Subject: Robot to hold the drill guide in spine surgery

Hello,

We are a young company, and four pilot hospitals are waiting for their first system. We need a spine surgery robot in two units: an arm on a cart, which holds a drill guide on each planned screw path while the surgeon drills by hand, and a wheeled console with keyboard, two monitors and a tracking camera. Plan for 50 systems a year. Surgeons will ask for changes after the first cases, so no unit should wait for long-lead tooling.

The arm must reach 800 mm from its shoulder and carry 5 kg on an ISO 9409-1-50-4-M6 tool face. A sideways push of 50 N on the guide may move it by 0.5 mm at most. The guide takes our 7 mm drill sleeve and is steam sterilised; the arm wears a drape, so nothing on it may snag. Everything else is wiped with disinfectant.

Both units pass a door 2032 mm high and 1000 mm wide, and together weigh no more than 350 kg. In use they stand firm on floors with 4 mm hollows. Without power, staff must still be able to roll them clear of the table.

The monitors are 29 and 34 inch, VESA 100. The camera is a bar of 624 x 104 x 84 mm and 1.7 kg. It must look from at least 1.9 m above the floor, and from up to 600 mm to either side of the console's centre line.

People will lean on things: 400 N on the arm cart's handle, 250 N on the console's top, 200 N hanging from the camera. The console is pushed with 150 N. Each unit has its own 230 V outlet, 1000 W at most, and must satisfy IEC 60601-1.

Our build partner is a typical medical equipment maker, with machining, sheet metal, welding, foundries, plastics, printing, coating, electronics and cable shops, and the usual catalogue suppliers.

Regards,
Head of Product

## Design

## What the loads ask for

Two cases rule the arm cart: the arm stretched level with 5 kg, and 50 N across the guide. Both try to tip a narrow cart. The console's problem is height: a camera that sees over people must still pass a 2032 mm door.

| Choice | Alternative | Why it loses | Taken |
|---|---|---|---|
| Standing firm | Feet that lift the cart off its castors | It holds, but with less in hand. The pads end 143 mm from the centre line: 147 kg x 9.81 x 0.143 = 206 N m against about 169 N m of tipping, where the castors give 238 | Feet that share the load with the castors |
| Shoulder gear | 50 to 1 | 1.9 N m x 50 x 0.7 = 67 N m, against 126 | 100 to 1: 133 N m |
| Camera support | Fixed side bracket | 600 + 312 mm on one side and 384 on the other make 1296 mm, over the 1000 mm door | Folding boom |
| Covers | Injection moulding | Large steel tools for 50 sets a year, recut after the first cases | Vacuum forming on one-sided tools |

## Feet that leave the castors down

Each cart has a cast base with four outriggers on 125 mm castors, and four 1500 N actuators. Each foot goes down until its own load cell reads 250 N. That is 1000 N of the arm cart's 1442 N, so the castors keep the rest and stay the wider base. With castors trailing inward they stand 165 mm out: 147 x 9.81 x 0.165 = 238 N m. Two 25 mm steel plates, 26 kg together, sit low under each base. A pull knob frees all four feet by Bowden cables when there is no power.

## Six joints with the wires inside

Three parallel middle axes and an offset wrist give 408 + 376 + 100 = 884 mm of reach. Large modules drive J1 to J3 and small ones J4 to J6, so there are two joint designs to prove. Each has a frameless motor, a hollow strain wave gear, a spring-applied brake and two encoder rings.

| Axis | Needs, N m | Rated / peak, N m |
|---|---|---|
| J1 | 50 N x 1.14 m = 57 | 87 / 150 |
| J2 | about 126, arm and payload level (estimate) | 87 / 150 |
| J3 | about 51 (estimate) | 87 / 150 |
| J4 | 50 N x 0.356 m = 18 | 10 / 28 |
| J5 | 50 N x 0.342 m = 17 | 10 / 28 |
| J6 | under 4 | 10 / 28 |

The wrist's figures are for the push alone; the tool's weight adds about 5 N m at J4. J2, J4 and J5 pass the rated figure but not the peak, so their gears' life has to be worked out from the hours at each load. J2's motor gives 133 N m continuously. The links aren't stressed: 126 N m in the 86 x 3 mm upper tube is 8 MPa. Stiffness is the harder matter.

Links join by a spigot and eight radial screws under a silicone band, which leaves a smooth outside for the drape. The wires run through 15 mm and 8 mm cable tubes on the joint axes. The arm is held under 500 W, so its 48 V pair carries 10.4 A, behind a 12 A fuse and on 13 A contacts.

## From the flange to a sterile guide

The force sensor bolts to the ISO face. Next comes 22 mm of acetal with no metal through it; its own screw heads lie 8 mm from the adapter through air. The drape's cuff sits in a groove of the stainless coupling, and three thumb screws hold coupling and guide. Coupling, guide arm and marker frame go to the steriliser together. The sleeve runs in a hardened, ground bush with 0.035 mm of play, and a clamp screw lays it against one side.

The stem is 22 mm thick and the guide arm 12 mm. Under 50 N they give about 0.04 and 0.03 mm at the guide, where 16 and 9 mm would give 0.13 and 0.04: 0.10 mm less in all.

## A camera that reaches out and comes down

Two boom sections of 338 and 340 mm fold over the console. The second is a parallelogram, so the camera stays upright from 40° down to 20° up. A friction gas spring holds it. With 200 N on the camera grip and the boom straight, the first pivot sees 200 x 0.833 = 167 N m, and about 40 more from boom and camera (estimate). Its 20 mm pin with an 11 mm bore then carries about 290 MPa, hence quenched and tempered 42CrMo4.

The console is pushed by handles on the upper monitor's 12 mm carrier. An index plunger locks the swivel: 150 N at 496 mm puts 150 x 496 / 45 = 1.65 kN on its 8 mm pin, 33 MPa in shear.

The console's outriggers set its castors 296 mm from the centre line. At 236 mm, a 150 N sideways push at the top of the handles would leave no margin with boom and monitor swung out. The 60 mm more put (306 - 147) x 9.81 x 0.060 = 94 N m in hand, and the base stays within the handles' 888 mm.

## Pieces and how they are made

| Pieces | Material | Process | What it asks of the shape |
|---|---|---|---|
| Bases, joint housings, elbow, handle bar | A356 | Sand cast; all but the bar machined | Raised pads, stock only at the connections |
| Frames and ballast | S235 | Sawn, laser cut; frames welded | Flat plates, square tube |
| Skirts, connector and mains panels | DC01 | Laser cut; skirts and connector panel folded | Bend radii, corner reliefs |
| Covers, deck, worktop | ABS V0 | Vacuum formed, trimmed | Draft, round corners |
| Joint caps, cover blocks | ABS | Printed | Flat face on the bed |
| Joint flanges, stator housings | 6061-T6 | Turned | Fits on one axis |
| Boom links, knuckles, camera yoke | 6061-T6 | Milled | Cutter radii in slots |
| Guide arm, coupling / bush | 304 / 420 | Milled, turned / hardened, ground | Plain, washable faces |
| Bands | Silicone | Cut from tube | Plain ring |

Motors, gears, brakes, encoders, actuators, castors, force sensor, controller, supplies, computer and monitors are bought. The longest leads are likely to be gears and motors, so those are ordered first.

## Power and cables

Each cart has its own inlet, breaker, 1000 VA medical isolating transformer and backup supply. The arm cart asks 500 W for the arm, 120 W for the controller and 240 W for the foot driver: 860 W before losses. Camera and monitor leads run inside the mast, and the camera's goes on through the boom. Either stop button halts the arm.

## Building and servicing

Joints are built on the bench, joined limb by limb so that a driver reaches every radial screw, and wired before the bands go on. Meanwhile each base gets castors, feet, frame and electronics on slide-in shelves. Covers follow, then the arm and tool, or the monitors and boom. For service the back cover comes off first, by four screws; each side cover then needs two screws out and a pull on its magnets. A drive board lies under each joint's cap.

## Check against the brief

| Target | Verdict |
|---|---|
| 50 a year, no long-lead tooling | Met: patterns and forming tools only |
| Reach 800 mm | Met: 884 mm |
| 5 kg | Not shown: J2's 126 N m is an estimate and the motor's 133 assumes 0.7 efficiency, so both have to be measured. J2's gear runs above its 87 N m rating, so its life is to be tested; if either falls short, J2 takes a larger size. Tool face met: four M6 on 50 mm |
| 0.5 mm at 50 N | Missed: about 0.85 mm estimated, 2.3 mm on brakes alone. Before release, a controller that steers against the push the force sensor reads must take out the other 0.35 mm; the model doesn't have it. How much it can take out has to be worked out and a sudden push tested, and drilling then needs the motors on |
| 7 mm sleeve, steam, drape, wiping | Sleeve met; sterilising, cleaning and whether the drape snags on the caps' screws to be tested |
| Door 2032 x 1000 mm | Met: 2022 x 888 mm, boom unfolded lengthwise and lowered; only 10 mm of height to spare. The arm cart stays under 1.4 x 0.7 m |
| 350 kg | Met: estimated at 270 kg; the pieces add up to about 306 kg |
| 4 mm hollows | Not shown: 25 mm stroke less 20 mm gap leaves 5 mm, so height tolerances may take only 1 mm. They must be added up, or the gap cut |
| Rolls clear without power | To be tested: the freed feet have no spring to lift them in the model, and need one if they drag |
| Camera 1.9 m high, 600 mm aside | Met: 2126 mm high and 664 mm aside with the boom fully raised |
| VESA 100 monitors | Met: four M4 on 100 x 100 mm |
| Handle 400 N | Met: 400 x 203 mm gives under 40 MPa in the stem, which yields at about 240 |
| Console top 250 N | Plate holds: about 45 MPa of some 160 in its 4 mm, load at the middle of the front edge; corners and sag to be tested |
| Camera 200 N | Pin holds: about 290 MPa against a yield of some 650; whole boom to be tested |
| Push 150 N | Met along the cart: 150 x 1.70 m = 255 N m, against about 450 (estimate); sideways, with boom and monitor swung out, 94 N m stay in hand |
| 230 V, 1000 W | Not shown: 860 W before losses on the arm cart, 350 + 60 + 240 = 650 W on the console. Losses and battery charging have to be added; over 1000 W, the arm must wait while the feet move |
| IEC 60601-1 | To be tested |

Weak spots:

- The slender tool gives under side load. The markers sit on the guide itself, so the camera sees the shift.
- For the door the boom must be unfolded first; folded, it meets its own lower link on the way down.
- The power plugs don't pass the 8 mm tubes, so bare contacts are threaded there and clicked into their housing afterwards.

design.py (build123d, millimetres) builds the pieces and their assembly, and ends with product, the parts list, where each made piece names the folder of its shop programs. Its other words: bodies: what moves as one, the first standing still; joins: how the copies of a body hold; joints: a tree, each at 0 in the pose drawn; stops: copies that meet at the end of a range; loops: pins that close a linkage; couples: gears, screws, belts and cables; cables: drawn only; order: each copy with the way it comes from, and how far; show: about six seconds of the product at work; yearly: how many are made in a year; spec: the ratings, loads, sizes and flows of such a product; drives: what moves each axis; tools: tool points with their payload; tolerances: datums, sizes and fits that matter, by piece. Part 1 of 6:

FILE: design.py
"""Spine surgery robot: a six-axis arm on its cart, and a console with two monitors and a tracking camera."""

import functools
import math
from collections import defaultdict, namedtuple
from contextlib import contextmanager

from build123d import *


# ======================================================================================================
# Tools of the drawing office
# ======================================================================================================

UP = (Align.CENTER, Align.CENTER, Align.MIN)
X, Y, Z = Vector(1, 0, 0), Vector(0, 1, 0), Vector(0, 0, 1)
PITCH = {2.5: 0.45, 3: 0.5, 4: 0.7, 5: 0.8, 6: 1, 8: 1.25, 10: 1.5, 12: 1.75}  # ISO 261, coarse
TAP_DRILL = {2.5: 2.05, 3: 2.5, 4: 3.3, 5: 4.2, 6: 5, 8: 6.8, 10: 8.5, 12: 10.2}
CLEAR = {2.5: 2.9, 3: 3.4, 4: 4.5, 5: 5.5, 6: 6.6, 8: 9, 10: 11, 12: 13.5}  # ISO 273, medium
LEAD = 0.5  # lead-in chamfer of bores and spigots
SLIP = 0.04  # play of a pilot in its bore
BOND = 0.06  # play of a bonded seat
TIGHT = 0.03  # interference of a ground part in a reamed hole
BUSH_GRIP = 0.1  # of a bought plain bush
RING_GRIP = 0.2  # of a turned acetal ring


def sin(degrees):
    return math.sin(math.radians(degrees))


def cos(degrees):
    return math.cos(math.radians(degrees))


def tan(degrees):
    return math.tan(math.radians(degrees))


def circle_of(radius, count, start=0):
    """Places evenly spaced on a circle."""
    return [(radius * cos(start + 360 * k / count), radius * sin(start + 360 * k / count)) for k in range(count)]


def four(x, y):
    """The corners of a centred rectangle."""
    return [(x, y), (-x, y), (-x, -y), (x, -y)]


def frame(origin, z, x=None):
    """The place whose z, and x, point these ways."""
    return Location(Plane(origin, x_dir=x, z_dir=z))


def point(place, x=0, y=0, z=0):
    return (place * Pos(x, y, z)).position


def way(place, direction):
    return point(place, *direction) - place.position


def outline(corners):
    """A face from its corners: (u, v) is sharp, (u, v, r) is rounded, (u, v, -c) is chamfered."""
    ends, edges = [], []
    for before, here, after in zip([corners[-1], *corners], corners, [*corners[1:], corners[0]]):
        p, size = Vector(*here[:2]), here[2] if len(here) > 2 else 0
        a, b = (Vector(*before[:2]) - p).normalized(), (Vector(*after[:2]) - p).normalized()
        half = a.get_angle(b) / 2
        back = size / tan(half) if size > 0 else -size
        middle = p + (a + b).normalized() * (size / sin(half) - size) if size > 0 else None
        ends.append((p + a * back, middle, p + b * back))
    for (start, middle, end), following in zip(ends, [*ends[1:], ends[0]]):
        if middle is not None:
            edges.append(Edge.make_three_point_arc(start, middle, end))
        elif (end - start).length > 1e-6:
            edges.append(Edge.make_line(start, end))
        if (following[0] - end).length > 1e-6:
            edges.append(Edge.make_line(end, following[0]))
    face = Face(Wire(edges))
    return face if face.normal_at().Z > 0 else Face(Wire([edge.reversed() for edge in edges[::-1]]))


def side_view(corners, y=0):
    """An outline in (x, z); with x as the radius, the half section of a turned piece."""
    return Pos(0, y, 0) * (Plane.XZ * outline(corners))


def plan_view(corners, z=0):
    return Pos(0, 0, z) * outline(corners)


def box_corners(x0, x1, y, r0=0, r1=None):
    """A rectangle about the x axis, with radius r0 at its x0 end and r1 at the other."""
    r1 = r0 if r1 is None else r1
    return [(x0, -y, r0), (x1, -y, r1), (x1, y, r1), (x0, y, r0)]


def ring_section(inner, outer, z0, z1, edge=0):
    """The half section of a plain ring between two diameters."""
    return side_view([(inner / 2, z0, -edge * bool(inner)), (outer / 2, z0, -edge), (outer / 2, z1, -edge), (inner / 2, z1, -edge * bool(inner))])


def bent_strip(corners, thickness, radius):
    """The section of a sheet that is bent square at each corner; its thickness lies left of the line."""
    spots = [Vector(*c) for c in corners]
    ways = [(b - a).normalized() for a, b in zip(spots, spots[1:])]
    lefts = [Z.cross(w) * thickness for w in ways]
    near, far = [(*corners[0], 0)], [(*tuple(spots[0] + lefts[0])[:2], 0)]
    for k in range(1, len(spots) - 1):
        turns_left = ways[k - 1].cross(ways[k]).Z > 0
        near.append((*corners[k], radius + thickness * turns_left))
        far.append((*tuple(spots[k] + lefts[k - 1] + lefts[k])[:2], radius + thickness * (not turns_left)))
    return [*near, corners[-1], tuple(spots[-1] + lefts[-1])[:2], *far[::-1]]


# A drilled hole: mouth, direction, drill, depth at full size, thread size and depth, countersink, reamed, blind, pitch if fine.
Bore = namedtuple("Bore", "at along d depth tap thread sink ream blind fine", defaults=(0, 0, 0, False, False, 0))


def through(at, along, d, wall, ream=False):
    return Bore(Vector(at), Vector(along), d, wall + 0.5, ream=ream)


def clearance(at, along, m, wall, sunk=False):
    """For a screw of size m; sunk: for the head of ISO 10642."""
    return Bore(Vector(at), Vector(along), CLEAR[m], wall + 0.5, sink=2.24 * m * sunk)


def tapped(at, along, m, thread):
    return Bore(Vector(at), Vector(along), TAP_DRILL[m], thread + 2.5 * PITCH[m], m, thread, blind=True)


def tapped_through(at, along, m, wall, fine=0):
    pitch = fine or PITCH[m]
    return Bore(Vector(at), Vector(along), m - fine if fine else TAP_DRILL[m], wall + 3.6 * pitch, m, wall + 2.1 * pitch, fine=fine)


def dowel_hole(at, along, d, depth):
    return Bore(Vector(at), Vector(along), d, depth, ream=True, blind=True)


def drill(holes):
    """Cuts the holes from the piece in hand; a blind one ends in the drill's point, unless it is reamed."""
    cutters = []
    for hole in holes:
        r, mouth = hole.d / 2, (hole.tap or hole.d) / 2
        section = [(0, -1.5), (hole.sink / 2 + 1.5, -1.5), (mouth, hole.sink / 2 - mouth)] if hole.sink else [(0, -0.01), (mouth, -0.01)]
        section += [(mouth, hole.thread), (r, hole.thread)] if hole.tap else []
        section += [(r, hole.depth), (0, hole.depth + (0 if hole.ream else r / tan(59)))]
        cutters.append(frame(hole.at, hole.along) * Solid.revolve(side_view(section), 360, Axis.Z))
    if cutters:
        add(cutters, mode=Mode.SUBTRACT)


def female(m, start, end, pitch=None):
    return {"male": False, "d": m, "pitch": pitch or PITCH[m], "from": list(start), "to": list(end)}


def male(m, start, end, pitch=None):
    return {**female(m, start, end, pitch), "male": True}


def plain_ring(inner, outer, z0, z1, edge=0):
    with BuildPart() as ring:
        revolve(ring_section(inner, outer, z0, z1, edge), Axis.Z)
    return ring.part


# ======================================================================================================
# Standard parts
# ======================================================================================================

KEY = {2.5: 2, 3: 2.5, 4: 3, 5: 4, 6: 5, 8: 6, 10: 8}  # hexagon key of ISO 4762
SMALL_KEY = {3: 2, 4: 2.5, 5: 3, 6: 4, 8: 5}  # of ISO 7380 and ISO 10642
CAP_HEAD = {2.5: 4.5, 3: 5.5, 4: 7, 5: 8.5, 6: 10, 8: 13, 10: 16}


def screw_of(head, m, length, key, top, socket):
    with BuildPart() as screw:
        revolve(side_view([(0, -length), (m / 2, -length, -0.6 * PITCH[m]), *head, (0, top)]), Axis.Z)
        with BuildSketch(Plane.XY.offset(top)):
            RegularPolygon(key / 2, 6, major_radius=False)
        extrude(amount=-socket, mode=Mode.SUBTRACT)
    return screw.part


def cap_screw(m, length):  # ISO 4762
    return screw_of([(m / 2, 0), (CAP_HEAD[m] / 2, 0), (CAP_HEAD[m] / 2, m, -0.1 * m)], m, length, KEY[m], m, 0.55 * m)


def button_screw(m, length):  # ISO 7380
    return screw_of([(m / 2, 0), (0.95 * m, 0), (0.95 * m, 0.1 * m), (0.75 * m, 0.36 * m), (0.4 * m, 0.55 * m)], m, length, SMALL_KEY[m], 0.55 * m, 0.35 * m)


def sunk_screw(m, length):  # ISO 10642
    return screw_of([(m / 2, -0.62 * m), (1.12 * m, 0)], m, length, SMALL_KEY[m], 0, 0.44 * m)


def set_screw(m, length):  # ISO 4026
    return screw_of([(m / 2, 0)], m, length, m / 2, 0, 0.55 * m)


def dowel(d, length):  # ISO 2338, or hardened to ISO 8734
    return plain_ring(0, d, 0, length, 0.1 * d)


def hex_nut(m, flats, high):  # ISO 4032
    with BuildPart() as nut:
        with BuildSketch():
            RegularPolygon(flats / 2, 6, major_radius=False)
            Circle(m / 2, mode=Mode.SUBTRACT)
        extrude(amount=high)
    return nut.part


CLINCH = {3: (4.2, 6.3, 1.5), 4: (5.4, 7.9, 2), 5: (6.4, 8.7, 2)}  # hole, body and height of a self-clinching nut


def clinch_hole(at, along, m, wall):
    """Its mouth is the face on which the nut stands."""
    return through(at, along, CLINCH[m][0], wall)


def clinch_nut(m):
    shank, body, high = CLINCH[m]
    with BuildPart() as nut:
        revolve(side_view([(m / 2, -0.9), (shank / 2, -0.9), (shank / 2, 0), (body / 2, 0), (body / 2, high), (m / 2, high)]), Axis.Z)
    return nut.part


def flanged_bush(bore, outer, flange, deep, thick):
    with BuildPart() as bush:
        revolve(side_view([(bore / 2, -deep), (outer / 2, -deep, -0.5), (outer / 2, 0), (flange / 2, 0), (flange / 2, thick), (bore / 2, thick)]), Axis.Z)
    return bush.part


def grommet(hole, bore, deep):
    """A rubber sleeve, a little larger than its hole; without a bore it is a plug."""
    return flanged_bush(bore, hole + 0.3, hole + 3, deep, 1)


def disc_spring(inner, outer, thickness, dish):
    """Its inner edge stands on z = 0."""
    with BuildPart() as spring:
        revolve(side_view([(inner / 2, 0), (outer / 2, dish), (outer / 2, dish + thickness), (inner / 2, thickness)]), Axis.Z)
    return spring.part


STUD, LONG_STUD = 6, 10  # stud and thread depth of a standoff; the long ones pass a heat plate, and still hold by twice their diameter


def standoff(m, flats, length, stud=STUD, deep=STUD):
    with BuildPart() as post:
        with BuildSketch():
            RegularPolygon(flats / 2, 6, major_radius=False)
        extrude(amount=length)
        revolve(ring_section(0, m, -stud, 0), Axis.Z)
        revolve(ring_section(0, m, length - deep, length), Axis.Z, mode=Mode.SUBTRACT)
    return post.part


def standoff_threads(m, length, stud=STUD, deep=STUD):
    return [male(m, (0, 0, -0.75), (0, 0, -stud)), female(m, (0, 0, length), (0, 0, length - deep))]


def wave_washer(inner, outer, thickness, height):
    """Three waves, at the working height."""
    wave = (height - thickness) / 2
    rims = [Edge.make_spline([(d / 2 * cos(a), d / 2 * sin(a), wave + wave * cos(3 * a)) for a in range(0, 360, 10)], periodic=True) for d in (inner, outer)]
    with BuildPart() as washer:
        extrude(Face.make_surface_from_curves(*rims), amount=thickness, dir=Z)
    return washer.part


def thumb_screw(m, length, head, height):
    with BuildPart() as screw:
        revolve(side_view([(0, -length), (m / 2, -length, -0.4), (m / 2, 0), (0.9 * m, 0), (0.9 * m, height / 2), (head / 2, height / 2), (head / 2, height, -0.6), (0, height)]), Axis.Z)
        with BuildSketch(Plane.XY.offset(height / 2)):
            with PolarLocations(head / 2, 14):
                Circle(0.6)
        extrude(amount=height, mode=Mode.SUBTRACT)
    return screw.part


# ======================================================================================================
# The arm. A joint's pieces stand where they lie in its housing: z is the joint's axis, with the output
# toward -z and the cap toward +z, and the side branch leaves along +x.
# ======================================================================================================

SHOULDER_HEIGHT = 163  # mounting face to J2
UPPER_ARM = 408  # J2 to J3
FOREARM = 376  # J3 to J4
WRIST_ASIDE = 133  # J5 from the plane of J1
ELBOW_DEPTH = 58  # the forearm's axis from the face of J3
RATIO = 100
RIM_SLANT = 7  # the seam between housing and cap
CAP_WALL = 2.5
BLEND = 5  # between barrel and branch
RELIEF = 0.3  # a spigot with a collar stops short of the floor
RADIAL_SCREWS = 8  # in each connection, under the band
POST_CIRCLE = 42  # the board's three screws
POST_START, BRAKE_START, MOTOR_LEAD, BRAKE_LEAD = 90, 30, 180, 120  # angles from the branch
WAVE_ROOM = 1.2  # working height of the bearing's wave washer
BEARING_GRIP = 0.01  # k5
BRAKE_PILOT = 1  # the brake is centred in the stator housing, and the board's carrier in the brake
CARRIER_FOOT, CARRIER_BORE, CARRIER_PILOT, CARRIER_POST = 3, 35, 38, 6.8
RING_OUTER, RING_SPLIT, RING_TOP, RING_PRESS = 34, 28, 8, 0.02  # the two encoder rings, one inside the other
READER_D, READER_T, READER_GAP = 36.6, 1.4, 0.5
TUBE_LIP = 1  # the cable tube stops on a lip of the output flange, and the output ring on the tube
RELEASE_AT, RELEASE_D = circle_of(36, 1, 300)[0], 4  # the large brakes lift by hand, by a plunger under the cap
GASKET_T, GASKET_ROOM = 1.5, 1  # under each cap, free and squeezed
SEAL_WIDE, SEAL_DEEP = 5, 2  # the lip seal's seat in the slide ring
FLANGE_PIN, FLANGE_PIN_DEEP = 3, 5  # clocks an output flange on its reducer
FLANGE_PIN_GRIP, FLANGE_PIN_PLAY, FLANGE_PIN_SINK = 0.02, 0.02, 3.6  # it is tight in the flange, and slips into the reducer, whose bearing takes no press force
BOARD_D, BOARD_BORE, BOARD_T = 65, 15, 1.6


class Joint:
    """Levels along the axis that follow from a joint's sizes."""

    def __init__(s):
        s.seat = s.gear_face - s.out  # the reducer's flange
        s.shelf = s.seat + s.can_flange  # the housing's seat
        s.mouth = 0.5 - s.out
        s.gear_end = s.seat + s.gear_depth
        s.input_end = s.gear_length - 1 - s.out
        s.rotor_start = s.input_end + 2
        s.stack_start = s.rotor_start + 2
        s.stack_end = s.stack_start + s.stack
        s.room_end = s.stack_end + s.winding + 2
        s.can_end = s.room_end + s.bearing[2] + 3
        s.brake_end = s.can_end + s.brake_length
        s.hub_end = s.input_end + s.input_screw - 4
        s.shaft_end = s.brake_end + 4
        s.flat_start = s.can_end + 0.5  # the brake's hub stops where the shaft's two flats end
        s.reader = s.brake_end + RING_TOP + READER_GAP
        s.pin_spot = circle_of(s.output_circle / 2, 1, 180 / s.gear_count)[0]
        s.lead_radius = (s.motor / 2 - s.motor_rim + s.air_gap / 2 + 1.3) / 2
        s.top = s.cap_inside + CAP_WALL
        s.band_width = s.port_depth + 0.3


class Large(Joint):
    """J1 to J3."""

    name = "Large"
    barrel, wall, branch = 120, 5, 112
    out, reach = 65, 73  # from the crossing of the axes to the output face, and to the branch's end
    rim, cap_inside, cap_edge = 53, 79, 9
    port, port_depth, band_seat, band_bore, radial_m, radial_length = 92, 12, 109, 107.2, 4, 16  # the connection
    recess, web, flange_screw = 66, 7, 12  # output flange
    gear, gear_flange, gear_circle, gear_count, gear_m, gear_screw = 115, 9, 102, 12, 4, 20  # reducer, size 25
    gear_body, gear_depth, gear_face, gear_length, gear_bore, gear_shaft = 90, 27.5, 21, 55.5, 29, 35
    output, output_circle, input, input_circle, input_m, input_screw = 76, 57, 42, 35.5, 3, 25
    motor, stack, winding, air_gap, rotor_bore, motor_rim = 85, 18, 5.5, 63, 51, 2.2
    can, can_flange, ledge = 95, 4, 10  # stator housing, and the ring that it is screwed to
    bearing, bearing_split, shoulder, lip, wave_strip = (25, 37, 7), 29, 28.5, 31, 0.5  # 6805, and its wave washer
    brake, brake_length, brake_circle, brake_m, brake_screw, flats = 80, 16, 70, 4, 25, 23.4
    tube, tube_bore, shaft_bore, bush, bush_length = 18, 15, 20, 21, 8
    board, cap_circle, cap_post = 61.4, 87.5, 10


class Small(Joint):
    """J4 to J6."""

    name = "Small"
    barrel, wall, branch = 78, 4, 72
    out, reach = 51, 49
    rim, cap_inside, cap_edge = 35, 61, 7
    port, port_depth, band_seat, band_bore, radial_m, radial_length = 58, 9, 69.5, 68, 3, 10
    recess, web, flange_screw = 41, 6, 10
    gear, gear_flange, gear_circle, gear_count, gear_m, gear_screw = 74, 7, 64, 8, 3, 16  # reducer, size 14
    gear_body, gear_depth, gear_face, gear_length, gear_bore, gear_shaft = 54, 26, 19, 52.5, 14, 18
    output, output_circle, input, input_circle, input_m, input_screw = 45, 34, 27, 22, 2.5, 16
    motor, stack, winding, air_gap, rotor_bore, motor_rim = 50, 8, 4, 35, 28, 1.6
    can, can_flange, ledge = 58, 3, 8
    bearing, bearing_split, shoulder, lip, wave_strip = (15, 24, 5), 18.1, 17.2, 19.5, 0.3  # 6802, and its wave washer
    brake, brake_length, brake_circle, brake_m, brake_screw, flats = 50, 12, 42, 3, 20, 14
    tube, tube_bore, shaft_bore, bush, bush_length = 10, 8, 11, 12, 6
    board, cap_circle, cap_post = 51.4, POST_CIRCLE, 8


LARGE, SMALL = Large(), Small()
WRIST_NECK = WRIST_ASIDE - SMALL.out - SMALL.reach - (LARGE.reach - ELBOW_DEPTH)  # J4's flange is this much longer


# ---- The connection between two links: a bore, eight radial screws and a band. Its face is z = 0.


def branch_port(s):
    return frame((s.reach, 0, 0), X, Z)


def cut_port(s, place):
    bore = side_view([(0, -s.port_depth), (s.port / 2, -s.port_depth), (s.port / 2, -LEAD), (s.port / 2 + LEAD, 0), (0, 0)])
    seat = ring_section(s.band_seat, s.branch + 20, -s.band_width, 0)
    add([place * Solid.revolve(face, 360, Axis.Z) for face in (bore, seat)], mode=Mode.SUBTRACT)


def port_corners(s):
    """The same on a turned piece: from the band's seat over the face into the bore."""
    return [(s.branch / 2, -s.band_width), (s.band_seat / 2, -s.band_width), (s.band_seat / 2, 0, -0.3), (s.port / 2, 0, -LEAD), (s.port / 2, -s.port_depth)]


def radial_places(s, diameter, place):
    return [(point(place, diameter / 2 * x, diameter / 2 * y, -s.port_depth / 2), way(place, (-x, -y, 0))) for x, y in circle_of(1, RADIAL_SCREWS, 180 / RADIAL_SCREWS)]


def port_holes(s, place=Location()):
    return [clearance(at, along, s.radial_m, (s.band_seat - s.port) / 2, sunk=True) for at, along in radial_places(s, s.band_seat, place)]


def spigot_holes(s, place=Location()):
    thread = s.radial_length - (s.band_seat - s.port) / 2 + 1.6 * PITCH[s.radial_m]
    return [tapped(at, along, s.radial_m, thread) for at, along in radial_places(s, s.port, place)]


def band(s):
    # Stretched over its seat, it stands about a millimetre higher than it is drawn
    return plain_ring(s.band_bore, s.branch + 0.5, 0.2 - s.band_width, -0.5)


def make_large_band():
    return band(LARGE)


def make_small_band():
    return band(SMALL)


# ---- Cast housing


def rim_plane(s, lift=0):
    return Plane((0, 0, s.rim + lift), x_dir=(cos(RIM_SLANT), 0, sin(RIM_SLANT)), z_dir=(-sin(RIM_SLANT), 0, cos(RIM_SLANT)))


@functools.cache
def housing_skin(s, more=0):
    """Barrel and branch with their blend; more: longer at all three ends."""
    with BuildPart() as skin:
        with Locations((0, 0, s.mouth - more)):
            Cylinder(s.barrel / 2, s.out + s.top + 2 * more, align=UP, rotation=(0, 0, 180))
        with Locations(Plane.YZ):
            Cylinder(s.branch / 2, s.reach + more, align=UP)
        fillet([e for e in skin.edges() if e.geom_type == GeomType.BSPLINE], BLEND)
    return skin.part


@functools.cache
def housing_core(s, more=0):
    """The cast hollow; more: how far it runs on past the three ends."""
    floor, throat = s.shelf + s.ledge, s.port - 8
    with BuildPart() as core:
        revolve(side_view([(0, 0), (s.branch / 2 - s.wall - 1, 0), (s.branch / 2 - s.wall - 1, s.reach - s.port_depth - 9), (throat / 2, s.reach - s.port_depth - 4),
                           (throat / 2, s.reach + more), (0, s.reach + more)]).rotate(Axis.Y, 90), Axis.X)
        split(bisect_by=Plane.XY.offset(floor + 2), keep=Keep.TOP)
        revolve(side_view([(0, s.mouth - more), (s.can / 2 - 2, s.mouth - more), (s.can / 2 - 2, floor), (s.barrel / 2 - s.wall, floor, 1),
                           (s.barrel / 2 - s.wall, s.rim + 10 + more), (0, s.rim + 10 + more)]).rotate(Axis.Z, 180), Axis.Z)
    return core.part


def housing_holes(s):
    return [tapped_through((x, y, s.shelf), Z, s.gear_m, s.ledge) for x, y in circle_of(s.gear_circle / 2, s.gear_count)]


def housing(s):
    with BuildPart() as part:
        add(housing_skin(s))
        split(bisect_by=rim_plane(s), keep=Keep.BOTTOM)
        add(housing_core(s), mode=Mode.SUBTRACT)
        skirt, bore = s.gear / 2 + 0.2, s.can / 2
        revolve(side_view([(0, s.mouth), (skirt + LEAD, s.mouth), (skirt, s.mouth + LEAD), (skirt, s.shelf), (bore, s.shelf),
                           (bore, s.shelf + s.ledge + 1), (0, s.shelf + s.ledge + 1)]), Axis.Z, mode=Mode.SUBTRACT)
        cut_port(s, branch_port(s))
        drill(housing_holes(s) + port_holes(s, branch_port(s)))
    return part.part


def make_large_housing():
    return housing(LARGE)


def make_small_housing():
    return housing(SMALL)


def cap_holes(s):
    return [clearance((x, y, s.top), -Z, 3, CAP_WALL) for x, y in circle_of(s.cap_circle / 2, 3, POST_START)]


def cap(s):
    outer, low, lip = s.barrel / 2 - 0.5, s.rim - 14, s.barrel / 2 - s.wall - 0.6
    with BuildPart() as part:
        revolve(side_view([(outer, low), (outer, s.top, s.cap_edge), (0, s.top), (0, s.cap_inside), (outer - CAP_WALL, s.cap_inside, s.cap_edge - CAP_WALL), (outer - CAP_WALL, low)]), Axis.Z)
        split(bisect_by=rim_plane(s, GASKET_ROOM), keep=Keep.TOP)
        with BuildPart() as spigot:  # centres the cap in the housing
            revolve(ring_section(2 * lip - 3, 2 * lip, low, s.top), Axis.Z)
            split(bisect_by=rim_plane(s, -3), keep=Keep.TOP)
            split(bisect_by=rim_plane(s, 3), keep=Keep.BOTTOM)
        with BuildPart() as bridge:
            revolve(ring_section(2 * lip - 2, 2 * outer - 2, low, s.top), Axis.Z)
            split(bisect_by=rim_plane(s, GASKET_ROOM), keep=Keep.TOP)
            split(bisect_by=rim_plane(s, 3), keep=Keep.BOTTOM)
        if s is SMALL:
            with BuildSketch(Plane.XY.offset(low)):  # two gaps in the spigot pass the wires of the board's plugs
                Circle(outer - CAP_WALL)
                Rectangle(s.barrel, 28, mode=Mode.INTERSECT)
            extrude(amount=s.board - low, mode=Mode.SUBTRACT)
        revolve(ring_section(2 * (outer - s.cap_edge - 1.5), s.barrel, s.top - 0.6, s.top), Axis.Z, mode=Mode.SUBTRACT)  # the step round the face
        drill(cap_holes(s))
    return part.part


def make_large_cap():
    return cap(LARGE)


def make_small_cap():
    return cap(SMALL)


def cap_gasket(s):
    """Closed-cell silicone foam."""
    return plain_ring(s.barrel - 2 * s.wall + 1, s.barrel - 1, 0, GASKET_T)


def make_large_cap_gasket():
    return cap_gasket(LARGE)


def make_small_cap_gasket():
    return cap_gasket(SMALL)


# ---- Turned pieces of the joint


def stator_housing_holes(s):
    holes = [clearance((x, y, s.seat), Z, s.gear_m, s.can_flange) for x, y in circle_of(s.gear_circle / 2, s.gear_count)]
    holes += [tapped_through((x, y, s.can_end), -Z, s.brake_m, s.can_end - s.room_end) for x, y in circle_of(s.brake_circle / 2, 3, BRAKE_START)]
    holes += [through((x, y, s.can_end), -Z, 4 + (s is LARGE), s.can_end - s.room_end) for x, y in circle_of(s.lead_radius - 0.5, 1, MOTOR_LEAD)]
    return holes + [tapped((x, y, s.can_end + BRAKE_PILOT), -Z, 3, STUD + 1) for x, y in circle_of(s.cap_circle / 2, 3, POST_START) if s is LARGE]


def stator_housing(s):
    outer, pocket, room = (s.can - SLIP) / 2, s.room_end + s.bearing[2] + WAVE_ROOM, s.motor / 2 - s.motor_rim + 0.6
    pilot, stator, brake = (s.gear_body + SLIP) / 2, (s.motor + BOND) / 2, (s.brake + SLIP) / 2
    with BuildPart() as part:
        revolve(side_view([(pilot, s.seat, -LEAD), (s.gear / 2 - 0.2, s.seat, -0.3), (s.gear / 2 - 0.2, s.shelf, -0.3), (outer, s.shelf), (outer, s.shelf + s.ledge + 1),
                           (outer - 0.3, s.shelf + s.ledge + 2), (outer - 0.3, s.can_end + BRAKE_PILOT, -0.3), (brake, s.can_end + BRAKE_PILOT, -0.2), (brake, s.can_end), (s.lip / 2, s.can_end, -0.3), (s.lip / 2, pocket),
                           (s.bearing[1] / 2 + 0.01, pocket), (s.bearing[1] / 2 + 0.01, s.room_end, -LEAD), (room, s.room_end), (room, s.stack_end), (stator, s.stack_end),
                           (stator, s.gear_end + 0.5, -LEAD), (pilot, s.gear_end + 0.5)]), Axis.Z)
        drill(stator_housing_holes(s))
    return part.part


def make_large_stator_housing():
    return stator_housing(LARGE)


def make_small_stator_housing():
    return stator_housing(SMALL)


def rotor_shaft_holes(s):
    return [clearance((x, y, s.input_end), Z, s.input_m, s.hub_end - s.input_end) for x, y in circle_of(s.input_circle / 2, 6)]


def turned_rotor_shaft(s, stock=0):
    """stock: left on the journal for grinding."""
    start, end, collar = s.input_end - 2, s.shaft_end, s.rotor_bore / 2 + 2.5
    pilot, seat, journal = (s.input + SLIP) / 2, (s.rotor_bore - BOND) / 2, (s.bearing[0] + BEARING_GRIP) / 2 + stock
    with BuildPart() as part:
        revolve(side_view([(pilot, start, -0.3), (collar, start, -0.3), (collar, s.rotor_start), (seat, s.rotor_start), (seat, s.hub_end, -0.3),
                           (s.shoulder / 2, s.hub_end), (s.shoulder / 2, s.room_end), (journal, s.room_end), (journal, end, -0.3), (s.bush / 2, end, -0.3),
                           (s.bush / 2, end - s.bush_length), (s.shaft_bore / 2, end - s.bush_length), (s.shaft_bore / 2, s.input_end, -0.3), (pilot, s.input_end)]), Axis.Z)
        drill(rotor_shaft_holes(s))
    return part.part


def shaft_flats(s, play=0):
    """What two flats take off the shaft; they drive the brake's hub."""
    with BuildSketch() as flats:
        with GridLocations(0, s.flats + play + 14, 1, 2):
            RectangleRounded(36, 14, 6.5)
    return flats.sketch


def rotor_shaft(s):
    with BuildPart() as part:
        add(turned_rotor_shaft(s))
        extrude(Pos(0, 0, s.flat_start) * shaft_flats(s), amount=s.shaft_end - s.flat_start, mode=Mode.SUBTRACT)
    return part.part


def make_large_rotor_shaft():
    return rotor_shaft(LARGE)


def make_small_rotor_shaft():
    return rotor_shaft(SMALL)


def output_flange_holes(s, neck=0):
    holes = [clearance((x, y, 0), -Z, s.gear_m, s.web) for x, y in circle_of(s.output_circle / 2, s.gear_count)]
    pin = through((*s.pin_spot, 0), -Z, FLANGE_PIN - FLANGE_PIN_GRIP, s.web, ream=True)._replace(sink=FLANGE_PIN_SINK)
    return [*holes, pin, *spigot_holes(s, Pos(0, 0, -neck))]


def output_flange(s, neck=0):
    """Its face on the reducer is z = 0. The tube is bonded in its middle, and its rim enters the next link."""
    rim, end, pilot, bore = (s.port - SLIP) / 2, -neck - s.port_depth + RELIEF * bool(neck), s.gear_shaft / 2 + 2.5 - SLIP / 2, (s.tube + BOND) / 2
    collar = [(rim, -neck), (s.branch / 2, -neck, -0.3), (s.branch / 2, 0, -LEAD)] if neck else [(rim, 0, -0.3)]
    with BuildPart() as part:
        revolve(side_view([(bore, TUBE_LIP - s.web), (s.tube_bore / 2, TUBE_LIP - s.web), (s.tube_bore / 2, -s.web, -0.3), (s.recess / 2, -s.web), (s.recess / 2, end, -LEAD), (rim, end, -LEAD), *collar, (pilot, 0), (pilot, 0.8, -0.3),
                           (s.gear_shaft / 2 + 0.6, 0.8), (s.gear_shaft / 2 + 0.6, -1.5), (bore, -1.5, -0.3)]), Axis.Z)
        drill(output_flange_holes(s, neck))
    return part.part


def make_large_output_flange():
    return output_flange(LARGE)


def make_small_output_flange():
    return output_flange(SMALL)


def make_wrist_output_flange():
    return output_flange(SMALL, WRIST_NECK)


def cable_tube(s, stock=0):
    """stock: left on its outside and on its ends for grinding."""
    return plain_ring(s.tube_bore, s.tube + 2 * stock, TUBE_LIP - s.out - s.web - stock, s.brake_end + RING_TOP - TUBE_LIP + stock)


def make_large_cable_tube():
    return cable_tube(LARGE)


def make_small_cable_tube():
    return cable_tube(SMALL)


WIRE_D = 1.3  # a motor's wire: 0.5 mm2 in thin ETFE, for one 6.5 A contact; the twisted CAN pair is as thick
BUS_WIRE_D = 1.8  # the 48 V bus: 1.3 mm2 (AWG 16), finely stranded, in thin ETFE
WIRE_GROMMET_T, GROMMET_SLIT, BUNDLE_D = 3, 0.8, 2 * BUS_WIRE_D


def make_wire_grommet():
    """Slit, and put round the bus once that is threaded. It grips the wires where they leave a cable tube, so that they twist inside it."""
    with BuildPart() as part:
        with BuildSketch():
            Circle(11)
            Circle(BUNDLE_D / 2, mode=Mode.SUBTRACT)
            Rectangle(12, GROMMET_SLIT, align=(Align.MIN, Align.CENTER), mode=Mode.SUBTRACT)
        extrude(amount=WIRE_GROMMET_T)
    return part.part


def board_grommet():
    """Split. It relieves the plugs of the bus's twist, and keeps the wires off the tube's edge."""
    return plain_ring(BUNDLE_D, BOARD_BORE + 0.3, BOARD_T - WIRE_GROMMET_T, BOARD_T)


def slide_ring(s):
    """Closes the housing's mouth over the reducer's screws, and carries the lip seal."""
    inner, outer, face = s.gear_body / 2 + 1, s.gear / 2 + 0.2 + RING_GRIP / 2, s.mouth - 0.2
    with BuildPart() as ring:
        revolve(side_view([(inner, face + SEAL_DEEP), (inner + SEAL_WIDE, face + SEAL_DEEP), (inner + SEAL_WIDE, face, -0.3), (outer, face), (outer, s.mouth + 3.5, -LEAD), (inner, s.mouth + 3.5, -LEAD)]), Axis.Z)
    return ring.part


def lip_seal(s):
    """Its lip runs on the machined face of the next link."""
    inner, floor = s.gear_body / 2 + 2, s.mouth - 0.2 + SEAL_DEEP
    outer, tip = inner + SEAL_WIDE - 0.9, -s.out - 0.2
    with BuildPart() as seal:
        revolve(side_view([(inner, floor), (inner, floor - 1.4), (outer - 1.2, tip), (outer - 0.8, tip + 0.4), (inner + 1, floor - 1), (outer, floor - 1), (outer, floor)]), Axis.Z)
    return seal.part


def make_large_slide_ring():
    return slide_ring(LARGE)


def make_small_slide_ring():
    return slide_ring(SMALL)


def carrier_notches(s):
    """Open ways for the motor's and the brake's leads, with their plugs on."""
    with BuildSketch() as notches:
        with PolarLocations(s.lead_radius + 4, 1, MOTOR_LEAD):
            RectangleRounded(12, 6, 2.1)
        with PolarLocations(s.brake / 2 + 1, 1, BRAKE_LEAD):
            SlotOverall(10, 6)
    return notches.sketch


def board_carrier_holes(s):
    foot = s.brake_end + CARRIER_FOOT
    return ([clearance((x, y, foot), -Z, s.brake_m, CARRIER_FOOT) for x, y in circle_of(s.brake_circle / 2, 3, BRAKE_START)]
            + [tapped((x, y, s.board), -Z, 3, STUD) for x, y in circle_of(POST_CIRCLE / 2, 3, POST_START)] + [through((*RELEASE_AT, foot), -Z, RELEASE_D + 1, CARRIER_FOOT)] * (s is LARGE))


def turned_board_carrier(s):
    low, foot, pilot, seat, crown = s.brake_end - BRAKE_PILOT, s.brake_end + CARRIER_FOOT, (CARRIER_PILOT - SLIP) / 2, (READER_D + BOND) / 2, (POST_CIRCLE + CARRIER_POST) / 2 + 0.2
    with BuildPart() as blank:
        revolve(side_view([(CARRIER_BORE / 2, low, -0.7), (pilot, low, -0.3), (pilot, s.brake_end), (s.brake / 2, s.brake_end), (s.brake / 2, foot), (crown, foot), (crown, s.board),
                           (seat, s.board, -0.3), (seat, s.reader), (CARRIER_BORE / 2, s.reader)]), Axis.Z)
    return blank.part


def board_carrier(s):
    """Screwed down with the brake. Its three posts carry the drive board, and the encoders' reader lies in a bored seat between them."""
    with BuildPart() as part:
        add(turned_board_carrier(s))
        with BuildSketch(Plane.XY.offset(s.brake_end + CARRIER_FOOT)):
            Circle(s.brake)
            with PolarLocations(POST_CIRCLE / 2, 3, POST_START):
                Circle(CARRIER_POST / 2, mode=Mode.SUBTRACT)
        extrude(amount=s.board - s.brake_end, mode=Mode.SUBTRACT)
        extrude(Pos(0, 0, s.brake_end) * carrier_notches(s), amount=CARRIER_FOOT, both=True, mode=Mode.SUBTRACT)
        drill(board_carrier_holes(s))
    return part.part


def make_large_board_carrier():
    return board_carrier(LARGE)


def make_small_board_carrier():
    return board_carrier(SMALL)


HEAT_PILLAR, HEAT_PLATE_T, HEAT_RING = 35, 4, (79, 100)
HEAT_PAD, HEAT_PAD_AT = (14, 20, 1.5), (-19.5, 5)  # over the six switches and the shunts
HEAT_PLATE_Z = LARGE.can_end + BRAKE_PILOT + HEAT_PILLAR


def make_heat_plate():
    (inner, outer), (long, wide, _), (x, y) = HEAT_RING, HEAT_PAD, HEAT_PAD_AT
    with BuildPart() as part:
        with BuildSketch():
            Circle(outer / 2)
            Circle(inner / 2, mode=Mode.SUBTRACT)
            with Locations((x + long / 2, y)):
                RectangleRounded(32, wide, 2, align=(Align.MAX, Align.CENTER))
        extrude(amount=HEAT_PLATE_T)
        drill([clearance((u, v, HEAT_PLATE_T), -Z, 3, HEAT_PLATE_T) for u, v in circle_of(LARGE.cap_circle / 2, 3, POST_START)])
    return part.part


def make_heat_pad():
    with BuildPart() as pad:
        Box(*HEAT_PAD, align=(Align.CENTER, Align.CENTER, Align.MAX))
    return pad.part


# Where the plugs sit on the drive board
BUS_TURN = 15  # the two bus headers lie side by side on top, at this angle; one faces the branch, the other the bore
BUS_IN, BUS_OUT = (18.6, -6), (20.3, 3.2)  # their mouths, along and across
BUS_PITCH, BUS_LEVEL, BUS_PLUG_OUT = 3, 2.2, 9  # their contacts, apart and over the board, and how far a plug stands out of the mouth
BUS_PINS, BUS_PEG, BUS_PEG_D = 8.9, 4.6, 3  # their pins and their peg, behind the mouth
BUS_NOTCH_AT, BUS_NOTCH_D = (34, BUS_IN[1]), 8  # in the board's edge, where the pair turns down to the branch
CAN_OUT, MOTOR_PLUG = (-1, 13.4), (-25.5, 2)  # x and y
BRAKE_PLUG, ENCODER_PLUG, CAN_IN = (26, 125), (26, 55), (28, -30)  # radius and angle
PLUG_MOUTH, PLUG_BEND = 4.2, 4.7  # from the middle of a side-entry header to its mouth, and the room in which its wires turn


def make_drive_board():
    with BuildPart() as board:
        with BuildSketch():
            Circle(BOARD_D / 2)
            Circle(BOARD_BORE / 2, mode=Mode.SUBTRACT)
            with Locations(Rot(0, 0, BUS_TURN)):
                with Locations(BUS_NOTCH_AT):
                    Circle(BUS_NOTCH_D / 2, mode=Mode.SUBTRACT)
                with Locations((BUS_IN[0] - BUS_PEG, BUS_IN[1]), (BUS_OUT[0] + BUS_PEG, BUS_OUT[1])):
                    Circle(BUS_PEG_D / 2, mode=Mode.SUBTRACT)
            with PolarLocations(POST_CIRCLE / 2, 3, POST_START):
                Circle(3.2 / 2, mode=Mode.SUBTRACT)
        extrude(amount=BOARD_T)
    return board.part


# ---- Bought units of the joint


def reducer_case(s):
    with BuildPart() as case:
        face, cover = s.seat - s.gear_face + 1, s.seat - s.gear_flange
        revolve(side_view([(s.output / 2 + 0.45, face), (s.gear_body / 2, face, -0.8), (s.gear_body / 2, cover), (s.gear / 2, cover), (s.gear / 2, s.seat), (s.gear_body / 2, s.seat),
                           (s.gear_body / 2, s.gear_end, -0.8), (s.gear_shaft / 2 + 0.45, s.gear_end), (s.gear_shaft / 2 + 0.45, s.seat - 2), (s.output / 2 + 0.45, s.seat - 2)]), Axis.Z)
        with BuildSketch(Plane.XY.offset(cover)):
            with PolarLocations(s.gear_circle / 2, s.gear_count):
                Circle((s.gear_m + 0.5) / 2)
        extrude(amount=s.gear_flange, mode=Mode.SUBTRACT)
    return case.part

def reducer_output(s):
    """Turns in the case on crossed rollers."""
    with BuildPart() as disc:
        revolve(side_view([(s.gear_shaft / 2 + 2.5, -s.out), (s.output / 2, -s.out, -0.5), (s.output / 2, s.seat - 2.3, -0.5), (s.gear_shaft / 2 + 0.45, s.seat - 2.3),
                           (s.gear_shaft / 2 + 0.45, 1 - s.out), (s.gear_shaft / 2 + 2.5, 1 - s.out)]), Axis.Z)
        with BuildSketch(Plane.XY.offset(-s.out)):
            with PolarLocations(s.output_circle / 2, s.gear_count):
                Circle(s.gear_m / 2)
        extrude(amount=1.5 * s.gear_m, mode=Mode.SUBTRACT)
        drill([dowel_hole((*s.pin_spot, -s.out), Z, FLANGE_PIN + FLANGE_PIN_PLAY, FLANGE_PIN_DEEP)])
    return disc.part


def reducer_input(s):
    """The hollow shaft of the wave generator."""
    with BuildPart() as shaft:
        revolve(side_view([(s.gear_bore / 2, -s.out - 1), (s.gear_shaft / 2, -s.out - 1, -0.5), (s.gear_shaft / 2, s.gear_end + 0.4), (s.input / 2, s.gear_end + 0.4),
                           (s.input / 2, s.input_end, -0.3), (s.gear_bore / 2, s.input_end)]), Axis.Z)
        with BuildSketch(Plane.XY.offset(s.input_end)):
            with PolarLocations(s.input_circle / 2, 6):
                Circle(s.input_m / 2)
        extrude(amount=-4.8, mode=Mode.SUBTRACT)
    return shaft.part


def stator_stack(s):
    with BuildPart() as stack:
        revolve(ring_section(s.air_gap, s.motor, s.stack_start, s.stack_end, 0.3), Axis.Z)
        with BuildSketch(Plane.XY.offset(s.stack_start)):
            with PolarLocations(s.air_gap / 2, 18):
                Rectangle(2.4, 1.2)  # mouths of the slots
        extrude(amount=s.stack, mode=Mode.SUBTRACT)
    return stack.part


def stator_winding(s):
    """The coils' ends on one side of the stack."""
    with BuildPart() as coils:
        revolve(side_view([(s.air_gap / 2 + 1.3, 0), (s.motor / 2 - s.motor_rim, 0), (s.motor / 2 - s.motor_rim, s.winding, -1.5), (s.air_gap / 2 + 1.3, s.winding, -1.5)]), Axis.Z)
        with BuildSketch(Plane.XY.offset(s.winding)):
            with PolarLocations(s.lead_radius, 18, 10):
                Rectangle(14, 1)  # between the coils
        extrude(amount=-0.75 * s.winding, mode=Mode.SUBTRACT)
    return coils.part


def rotor(s):
    outer = s.air_gap / 2 - 0.6
    with BuildPart() as magnets:
        revolve(ring_section(s.rotor_bore, 2 * outer, s.rotor_start, s.stack_end + 2, 0.3), Axis.Z)
        with BuildSketch(Plane.XY.offset(s.rotor_start)):
            with PolarLocations(outer, 20):
                Rectangle(4, 0.5)  # between the magnets
        extrude(amount=s.stack + 4, mode=Mode.SUBTRACT)
    return magnets.part


def bearing_inner(s):
    return plain_ring(s.bearing[0], s.bearing_split - 0.2, 0, s.bearing[2], 0.3)


def bearing_outer(s):
    return plain_ring(s.bearing_split + 0.3, s.bearing[1], 0, s.bearing[2], 0.3)


def bearing_spring(s):
    return wave_washer(s.lip, s.bearing[1] - 0.6, s.wave_strip, WAVE_ROOM)


def lead_notches(s):
    """The brake's screw holes, and the way for the motor's leads past it."""
    with BuildSketch() as notches:
        with PolarLocations(s.lead_radius + 4, 1, MOTOR_LEAD):
            SlotOverall(14, 6)
        with PolarLocations(s.brake_circle / 2, 3, BRAKE_START):
            Circle(CLEAR[s.brake_m] / 2)
    return notches.sketch


def brake_body(s):
    """Coil, springs, armature and counter plate round the disc."""
    hub, disc, recess = s.bearing[0] / 2 + 3.3, s.brake_circle / 2 - 3.5, s.brake_end - BRAKE_PILOT - RELIEF
    with BuildPart() as body:
        revolve(side_view([(hub, s.can_end), (s.brake / 2, s.can_end, -0.3), (s.brake / 2, s.brake_end, -0.3), (CARRIER_PILOT / 2, s.brake_end), (CARRIER_PILOT / 2, recess), (hub, recess),
                           (hub, s.can_end + 4.7), (disc, s.can_end + 4.7), (disc, s.can_end + 1.8), (hub, s.can_end + 1.8)]), Axis.Z)
        extrude(Pos(0, 0, s.can_end) * lead_notches(s), amount=s.brake_length, mode=Mode.SUBTRACT)
        if s is LARGE:
            with Locations((*RELEASE_AT, s.brake_end)):  # the hand release, at rest
                Cylinder(RELEASE_D / 2, s.cap_inside - 3 - s.brake_end, align=UP)
    return body.part


def brake_disc(s):
    """Its hub slides on the shaft's two flats; the motor's encoder ring keeps it on."""
    hub, disc = s.bearing[0] / 2 + 3, s.brake_circle / 2 - 3.8
    with BuildPart() as part:
        revolve(side_view([(0, s.flat_start), (hub, s.flat_start), (hub, s.can_end + 2), (disc, s.can_end + 2), (disc, s.can_end + 4.5), (hub, s.can_end + 4.5),
                           (hub, s.brake_end + 1), (0, s.brake_end + 1)]), Axis.Z)
        with BuildSketch(Plane.XY.offset(s.flat_start)):
            Circle((s.bearing[0] + SLIP) / 2)
            add(shaft_flats(s, SLIP), mode=Mode.SUBTRACT)
        extrude(amount=s.shaft_end - s.flat_start, mode=Mode.SUBTRACT)
    return part.part


def motor_encoder_ring(s):
    bore, low = (s.bearing[0] + BEARING_GRIP - RING_PRESS) / 2, s.brake_end + 1
    with BuildPart() as ring:
        revolve(side_view([(bore, low, -0.3), (RING_OUTER / 2, low), (RING_OUTER / 2, s.brake_end + RING_TOP), (RING_SPLIT / 2 + 0.5, s.brake_end + RING_TOP),
                           (RING_SPLIT / 2 + 0.5, s.shaft_end), (bore, s.shaft_end)]), Axis.Z)
    return ring.part


def output_encoder_ring(s):
    bore, outer, low, top = (s.tube - RING_PRESS) / 2, (RING_SPLIT - 1) / 2, s.shaft_end + READER_GAP, s.brake_end + RING_TOP
    with BuildPart() as ring:
        revolve(side_view([(bore, low, -0.3), (outer, low), (outer, top), (s.tube_bore / 2, top, -0.3), (s.tube_bore / 2, top - TUBE_LIP), (bore, top - TUBE_LIP)]), Axis.Z)
    return ring.part


def encoder_reader(s):
    """Reads each ring from above with two opposed heads, whose mean is free of the ring's run-out."""
    return plain_ring(BOARD_BORE + 2, READER_D, s.reader, s.reader + READER_T)


def tube_bush(s):
    """Pressed in, it closes to a pilot's play on the ground tube."""
    return plain_ring(s.tube + BUSH_GRIP + SLIP, s.bush + BUSH_GRIP, s.shaft_end - s.bush_length, s.shaft_end, 0.25)


# ---- Foot, links and elbow

FOOT_HEIGHT = SHOULDER_HEIGHT - LARGE.out
FOOT_D, FOOT_FLANGE, FOOT_CIRCLE = 150, 12, 132  # four M8 and two 8 mm pins on the circle
FOOT_BOLTS, FOOT_PINS, FOOT_POSTS = circle_of(FOOT_CIRCLE / 2, 4, 45), circle_of(FOOT_CIRCLE / 2, 2, 22.5), circle_of(FOOT_CIRCLE / 2 + 1, 4)
UPPER_TUBE, UPPER_WALL, UPPER_COLLAR, UPPER_SPIGOT = 86, 3, 23, 25
FORE_TUBE, FORE_WALL, FORE_COLLAR, FORE_SPIGOT = 72, 2, 4, 22
LINK_PIN, LINK_PIN_LONG, LINK_PIN_IN = 4, 8, 12  # two flush pins clock and lock each bonded end in its tube
ELBOW_LENGTH, ELBOW_REACH, ELBOW_ROOT, ELBOW_EDGE, ELBOW_WALL = 116, 80, 88, 26, 5
UPPER_TUBE_LENGTH = UPPER_ARM - 2 * (LARGE.reach + UPPER_COLLAR)
FORE_TUBE_LENGTH = FOREARM - ELBOW_REACH - SMALL.reach - 2 * FORE_COLLAR
ELBOW_PORT, ELBOW_AXIS = frame((ELBOW_REACH, 0, -ELBOW_DEPTH), X, Z), Axis((0, 0, -ELBOW_DEPTH), X)


def arm_foot_holes():
    top = FOOT_FLANGE - FOOT_HEIGHT
    return (port_holes(LARGE) + [clearance((x, y, -FOOT_HEIGHT), Z, 8, FOOT_FLANGE) for x, y in FOOT_BOLTS]
            + [through((x, y, -FOOT_HEIGHT), Z, 8.03, FOOT_FLANGE, ream=True) for x, y in FOOT_PINS] + [tapped_through((x, y, -FOOT_HEIGHT), Z, 4, FOOT_FLANGE) for x, y in FOOT_POSTS])


def make_arm_foot():
    with BuildPart() as foot:
        revolve(side_view([(FOOT_D / 2, -FOOT_HEIGHT, -LEAD), (FOOT_D / 2, FOOT_FLANGE - FOOT_HEIGHT, -1), (LARGE.branch / 2, FOOT_FLANGE - FOOT_HEIGHT, 2), *port_corners(LARGE),
                           (LARGE.port / 2 - 4, -LARGE.port_depth), (LARGE.port / 2 - 4, -LARGE.port_depth - 5), (LARGE.branch / 2 - 5, -LARGE.port_depth - 5), (LARGE.branch / 2 - 5, -FOOT_HEIGHT, -LEAD)]), Axis.Z)
        drill(arm_foot_holes())
    return foot.part


def link_pin_holes(diameter, wall, z):
    return [through((0, k * diameter / 2, z), -k * Y, LINK_PIN, wall + 0.5, ream=True) for k in (1, -1)]


def tube_end(s, collar, tube, wall, spigot):
    """A spigot that enters the connection below z = 0, and one that is bonded in the link's tube."""
    rim, inner = (s.port - SLIP) / 2, tube / 2 - wall - 0.1
    with BuildPart() as end:
        revolve(side_view([(s.recess / 2, RELIEF - s.port_depth, -LEAD), (rim, RELIEF - s.port_depth, -LEAD), (rim, 0), *collar, (inner, collar[-1][1]), (inner, collar[-1][1] + spigot, -LEAD),
                           (inner - 2.5, collar[-1][1] + spigot, -LEAD), (inner - 2.5, 3), (s.recess / 2, 3, -LEAD)]), Axis.Z)
        drill(spigot_holes(s) + link_pin_holes(2 * inner, 2.5, collar[-1][1] + LINK_PIN_IN))
    return end.part


def make_upper_arm_tube_end():
    return tube_end(LARGE, [(LARGE.branch / 2, 0, -0.3), (LARGE.branch / 2, 6, 6), (UPPER_TUBE / 2 + 2, UPPER_COLLAR - 4, 6), (UPPER_TUBE / 2 + 2, UPPER_COLLAR, -LEAD)], UPPER_TUBE, UPPER_WALL, UPPER_SPIGOT)


def make_forearm_tube_end():
    return tube_end(SMALL, [(FORE_TUBE / 2 + 0.5, 0, -0.3), (FORE_TUBE / 2 + 0.5, FORE_COLLAR, -0.3)], FORE_TUBE, FORE_WALL, FORE_SPIGOT)


def pinned_tube(diameter, wall, length):
    with BuildPart() as tube:
        revolve(ring_section(diameter - 2 * wall, diameter, 0, length), Axis.Z)
        drill([hole for z in (LINK_PIN_IN, length - LINK_PIN_IN) for hole in link_pin_holes(diameter, wall, z)])
    return tube.part


def make_upper_arm_tube():
    return pinned_tube(UPPER_TUBE, UPPER_WALL, UPPER_TUBE_LENGTH)


def make_forearm_tube():
    return pinned_tube(FORE_TUBE, FORE_WALL, FORE_TUBE_LENGTH)


def along_branch(corners):
    return Pos(0, 0, -ELBOW_DEPTH) * side_view(corners).rotate(Axis.Y, 90)


@functools.cache
def elbow_skin(more=0):
    radius = LARGE.branch / 2
    with BuildPart() as skin:
        revolve(side_view([(0, 2 * more), (radius, 2 * more), (radius, 4 - ELBOW_LENGTH, ELBOW_EDGE - 18), (0, -ELBOW_LENGTH)]).rotate(Axis.Z, 180), Axis.Z)
        revolve(along_branch([(0, 10), (ELBOW_ROOT / 2, 10), (ELBOW_ROOT / 2, 30), (SMALL.branch / 2, ELBOW_REACH - 13), (SMALL.branch / 2, ELBOW_REACH + 2 * more), (0, ELBOW_REACH + 2 * more)]), ELBOW_AXIS)
    return skin.part


@functools.cache
def elbow_core(more=0):
    radius, throat, neck = LARGE.branch / 2 - ELBOW_WALL, LARGE.port / 2 - 4, SMALL.port / 2 - 4
    with BuildPart() as core:
        revolve(side_view([(0, more), (throat, more), (throat, -LARGE.port_depth - 4), (radius, -LARGE.port_depth - 10), (radius, 4 + ELBOW_WALL - ELBOW_LENGTH, 4),
                           (0, ELBOW_WALL - ELBOW_LENGTH)]).rotate(Axis.Z, 180), Axis.Z)
        revolve(along_branch([(0, 10), (ELBOW_ROOT / 2 - 9, 10), (ELBOW_ROOT / 2 - 9, 48), (neck, ELBOW_REACH - 14), (neck, ELBOW_REACH + more), (0, ELBOW_REACH + more)]), ELBOW_AXIS)
    return core.part


def make_elbow():
    with BuildPart() as elbow:
        add(elbow_skin())
        add(elbow_core(), mode=Mode.SUBTRACT)
        cut_port(LARGE, Location())
        cut_port(SMALL, ELBOW_PORT)
        drill(port_holes(LARGE) + port_holes(SMALL, ELBOW_PORT))
    return elbow.part


# ======================================================================================================
# The tool. z runs out from the face of J6, and x points up.
# ======================================================================================================

FLANGE_END, SENSOR_END, INSULATOR_END, ADAPTER_END = 18, 49, 71, 87
ISO_CIRCLE, ISO_PILOT, ISO_PIN = 50, 31.5, 6  # ISO 9409-1-50-4-M6
ISO_SCREWS, SENSOR_SCREWS = circle_of(ISO_CIRCLE / 2, 4, 45), circle_of(ISO_CIRCLE / 2, 4)
SENSOR_D, SENSOR_GRIP, ADAPTER_D = 72, 23, 68
STEM_D, STEM_SEAT, STEM_END = 22, 18, 157
COUPLING_D, COUPLING_T, HUB_D, HUB_END = 52, 8, 22, 187
COUPLING_SCREWS, COUPLING_PINS = circle_of(19, 3), circle_of(19, 2, 90)
# The drape ends on the autoclaved coupling: its elastic cuff lies in a groove of the rim, and a skirt behind that hides the stem's flange.
# So stem, seat, dowels and the screws' tips all lie inside the drape, which is neither holed nor pinched in the seat
STEM_FLANGE_D, COUPLING_SKIRT_BORE = 48, 48.4
DRAPE_GROOVE_AT, DRAPE_GROOVE_WIDE, DRAPE_GROOVE_DEEP = 2, 3.15, 2
# One dowel enters a hole, and the other a radial slot, which only clocks the guide: the two pitches may differ by half a millimetre
COUPLING_PIN_FIT, COUPLING_PIN_DEEP, COUPLING_SLOT_LONG = 4.03, 4.5, 5.5
GUIDE_CROSS, GUIDE_LEAN = 291, 30  # where the guide's axis crosses the tool's, and its lean
GUIDE = frame((0, 0, GUIDE_CROSS), (cos(GUIDE_LEAN), 0, -sin(GUIDE_LEAN)), (-sin(GUIDE_LEAN), 0, -cos(GUIDE_LEAN)))  # z up the guide, x back
GUIDE_LOW, GUIDE_TOP, GUIDE_FRONT, GUIDE_BACK, GUIDE_WIDE, GUIDE_ARM = 7, 43, 10, 19, 14, 12
BUSH_D, BUSH_LENGTH, BUSH_HEAD, SLEEVE_D = 10, 22, 3, 7
# The clamp screw passes a window in the middle of the bush, and lays the sleeve along the ground bore: the drill's path shifts by 0.02, and doesn't tilt
SLEEVE_CLAMP, BUSH_WINDOW = GUIDE_TOP - (BUSH_LENGTH - BUSH_HEAD) / 2, 5
SLEEVE_TOP, SLEEVE_END, WIRE_TIP = 80, -70, -101
MARKERS, MARKER_HUB, MARKER_D, FRAME_T = [(63, 206), (-20, 244), (22, 313), (80, 268)], (35, 265), 11.5, 3  # x and z
FRAME_SCREWS, FRAME_PINS = [[point(GUIDE, 13, 0, along) for along in spots] for spots in ((19, 31), (11, 39))]  # two dowels locate the marker frame
BUSH_BORE = SLEEVE_D + 0.03  # as ground; pressing the bush in takes back half of that, which leaves the sleeve 0.035 of play
SENSOR_PIN, ADAPTER_PIN = circle_of(ISO_CIRCLE / 2, 2, 22.5)  # one blind dowel on each side of the insulator


def tool_flange_holes():
    """The flange is drawn like any connection, with its tool face toward -z."""
    return (port_holes(SMALL) + [tapped_through((x, y, -FLANGE_END), Z, 6, FLANGE_END - SMALL.port_depth) for x, y in ISO_SCREWS]
            + [through((ISO_CIRCLE / 2, 0, -FLANGE_END), Z, ISO_PIN, FLANGE_END - SMALL.port_depth, ream=True)])


def make_tool_flange():
    with BuildPart() as flange:
        revolve(side_view([(SMALL.branch / 2, -FLANGE_END, -LEAD), *port_corners(SMALL), (ISO_PILOT / 2, -SMALL.port_depth, -LEAD), (ISO_PILOT / 2, -FLANGE_END, -LEAD)]), Axis.Z)
        drill(tool_flange_holes())
    return flange.part


def make_force_sensor():
    with BuildPart() as sensor:
        revolve(side_view([(0, FLANGE_END - 3), ((ISO_PILOT - SLIP) / 2, FLANGE_END - 3, -LEAD), ((ISO_PILOT - SLIP) / 2, FLANGE_END), (SENSOR_D / 2, FLANGE_END, -1),
                           (SENSOR_D / 2, SENSOR_END, -1.5), (ISO_PILOT / 2, SENSOR_END), (ISO_PILOT / 2, SENSOR_END - 4), (0, SENSOR_END - 4)]), Axis.Z)
        with Locations(frame((SENSOR_D / 2 - 2, 0, FLANGE_END + 8), X)):  # the hand-guiding button
            Cone(7, 5.5, 9, align=UP)
        with Locations([(x, y, FLANGE_END) for x, y in ISO_SCREWS]):
            Cylinder(CLEAR[6] / 2, SENSOR_GRIP, align=UP, mode=Mode.SUBTRACT)
        with Locations([(x, y, FLANGE_END + SENSOR_GRIP) for x, y in ISO_SCREWS]):
            Cylinder(5.5, SENSOR_END, align=UP, mode=Mode.SUBTRACT)
        with Locations([(x, y, SENSOR_END - 9) for x, y in SENSOR_SCREWS]):
            Cylinder(6 / 2, 9, align=UP, mode=Mode.SUBTRACT)
        with Locations((ISO_CIRCLE / 2, 0, FLANGE_END)):
            Cylinder((ISO_PIN + SLIP) / 2, 7, align=UP, mode=Mode.SUBTRACT)
        drill([dowel_hole((*SENSOR_PIN, SENSOR_END), -Z, 4, 6)])
    return sensor.part


# The insulator parts the patient from the arm, and no metal passes through it. Its own screws lie sunk in wells that the adapter closes,
# 8 mm from it through air and along the wall; the adapter's screws end in blind inserts between them
INSULATOR_GRIP, INSULATOR_WELL_D, INSERT_D, INSERT_LONG = 8, 11, 8, 10
LIMITER_D = 9  # steel sleeves take its screws' preload, so that the acetal doesn't creep
ADAPTER_PILOT, SCREW_WELL, SCREW_WELL_D = 6, 5.5, 10
FLUTES, FLUTE_D, FLUTE_LONG = circle_of(37, 8, 22.5), 12, 9  # finger grips in the adapter's rim


def insulator_holes():
    floor = SENSOR_END + INSULATOR_GRIP
    return ([through((x, y, floor), -Z, LIMITER_D, INSULATOR_GRIP, ream=True) for x, y in SENSOR_SCREWS] + [tapped((x, y, INSULATOR_END), -Z, INSERT_D, INSERT_LONG + 2) for x, y in ISO_SCREWS]
            + [dowel_hole((*SENSOR_PIN, SENSOR_END), Z, 4.02, 7), dowel_hole((*ADAPTER_PIN, INSULATOR_END), -Z, 4.02, 7)])


def turned_insulator():
    pilot, recess = (ISO_PILOT - SLIP) / 2, INSULATOR_END - ADAPTER_PILOT - 1
    with BuildPart() as disc:
        revolve(side_view([(0, SENSOR_END - 3), (pilot, SENSOR_END - 3, -LEAD), (pilot, SENSOR_END), (ADAPTER_D / 2, SENSOR_END, -1), (ADAPTER_D / 2, INSULATOR_END, -1),
                           (ISO_PILOT / 2, INSULATOR_END, -LEAD), (ISO_PILOT / 2, recess), (0, recess)]), Axis.Z)
    return disc.part


def make_insulator():
    with BuildPart() as disc:
        add(turned_insulator())
        with Locations([(x, y, SENSOR_END + INSULATOR_GRIP) for x, y in SENSOR_SCREWS]):
            Cylinder(INSULATOR_WELL_D / 2, INSULATOR_END - SENSOR_END, align=UP, mode=Mode.SUBTRACT)
        drill(insulator_holes())
    return disc.part


STEM_SCREW, DOG_D, DOG_LONG = frame((0, 0, (INSULATOR_END + ADAPTER_END) / 2), Y), 4, 3  # the dog of a set screw clocks and locks the stem
STEM_SPIGOT = STEM_D - 2
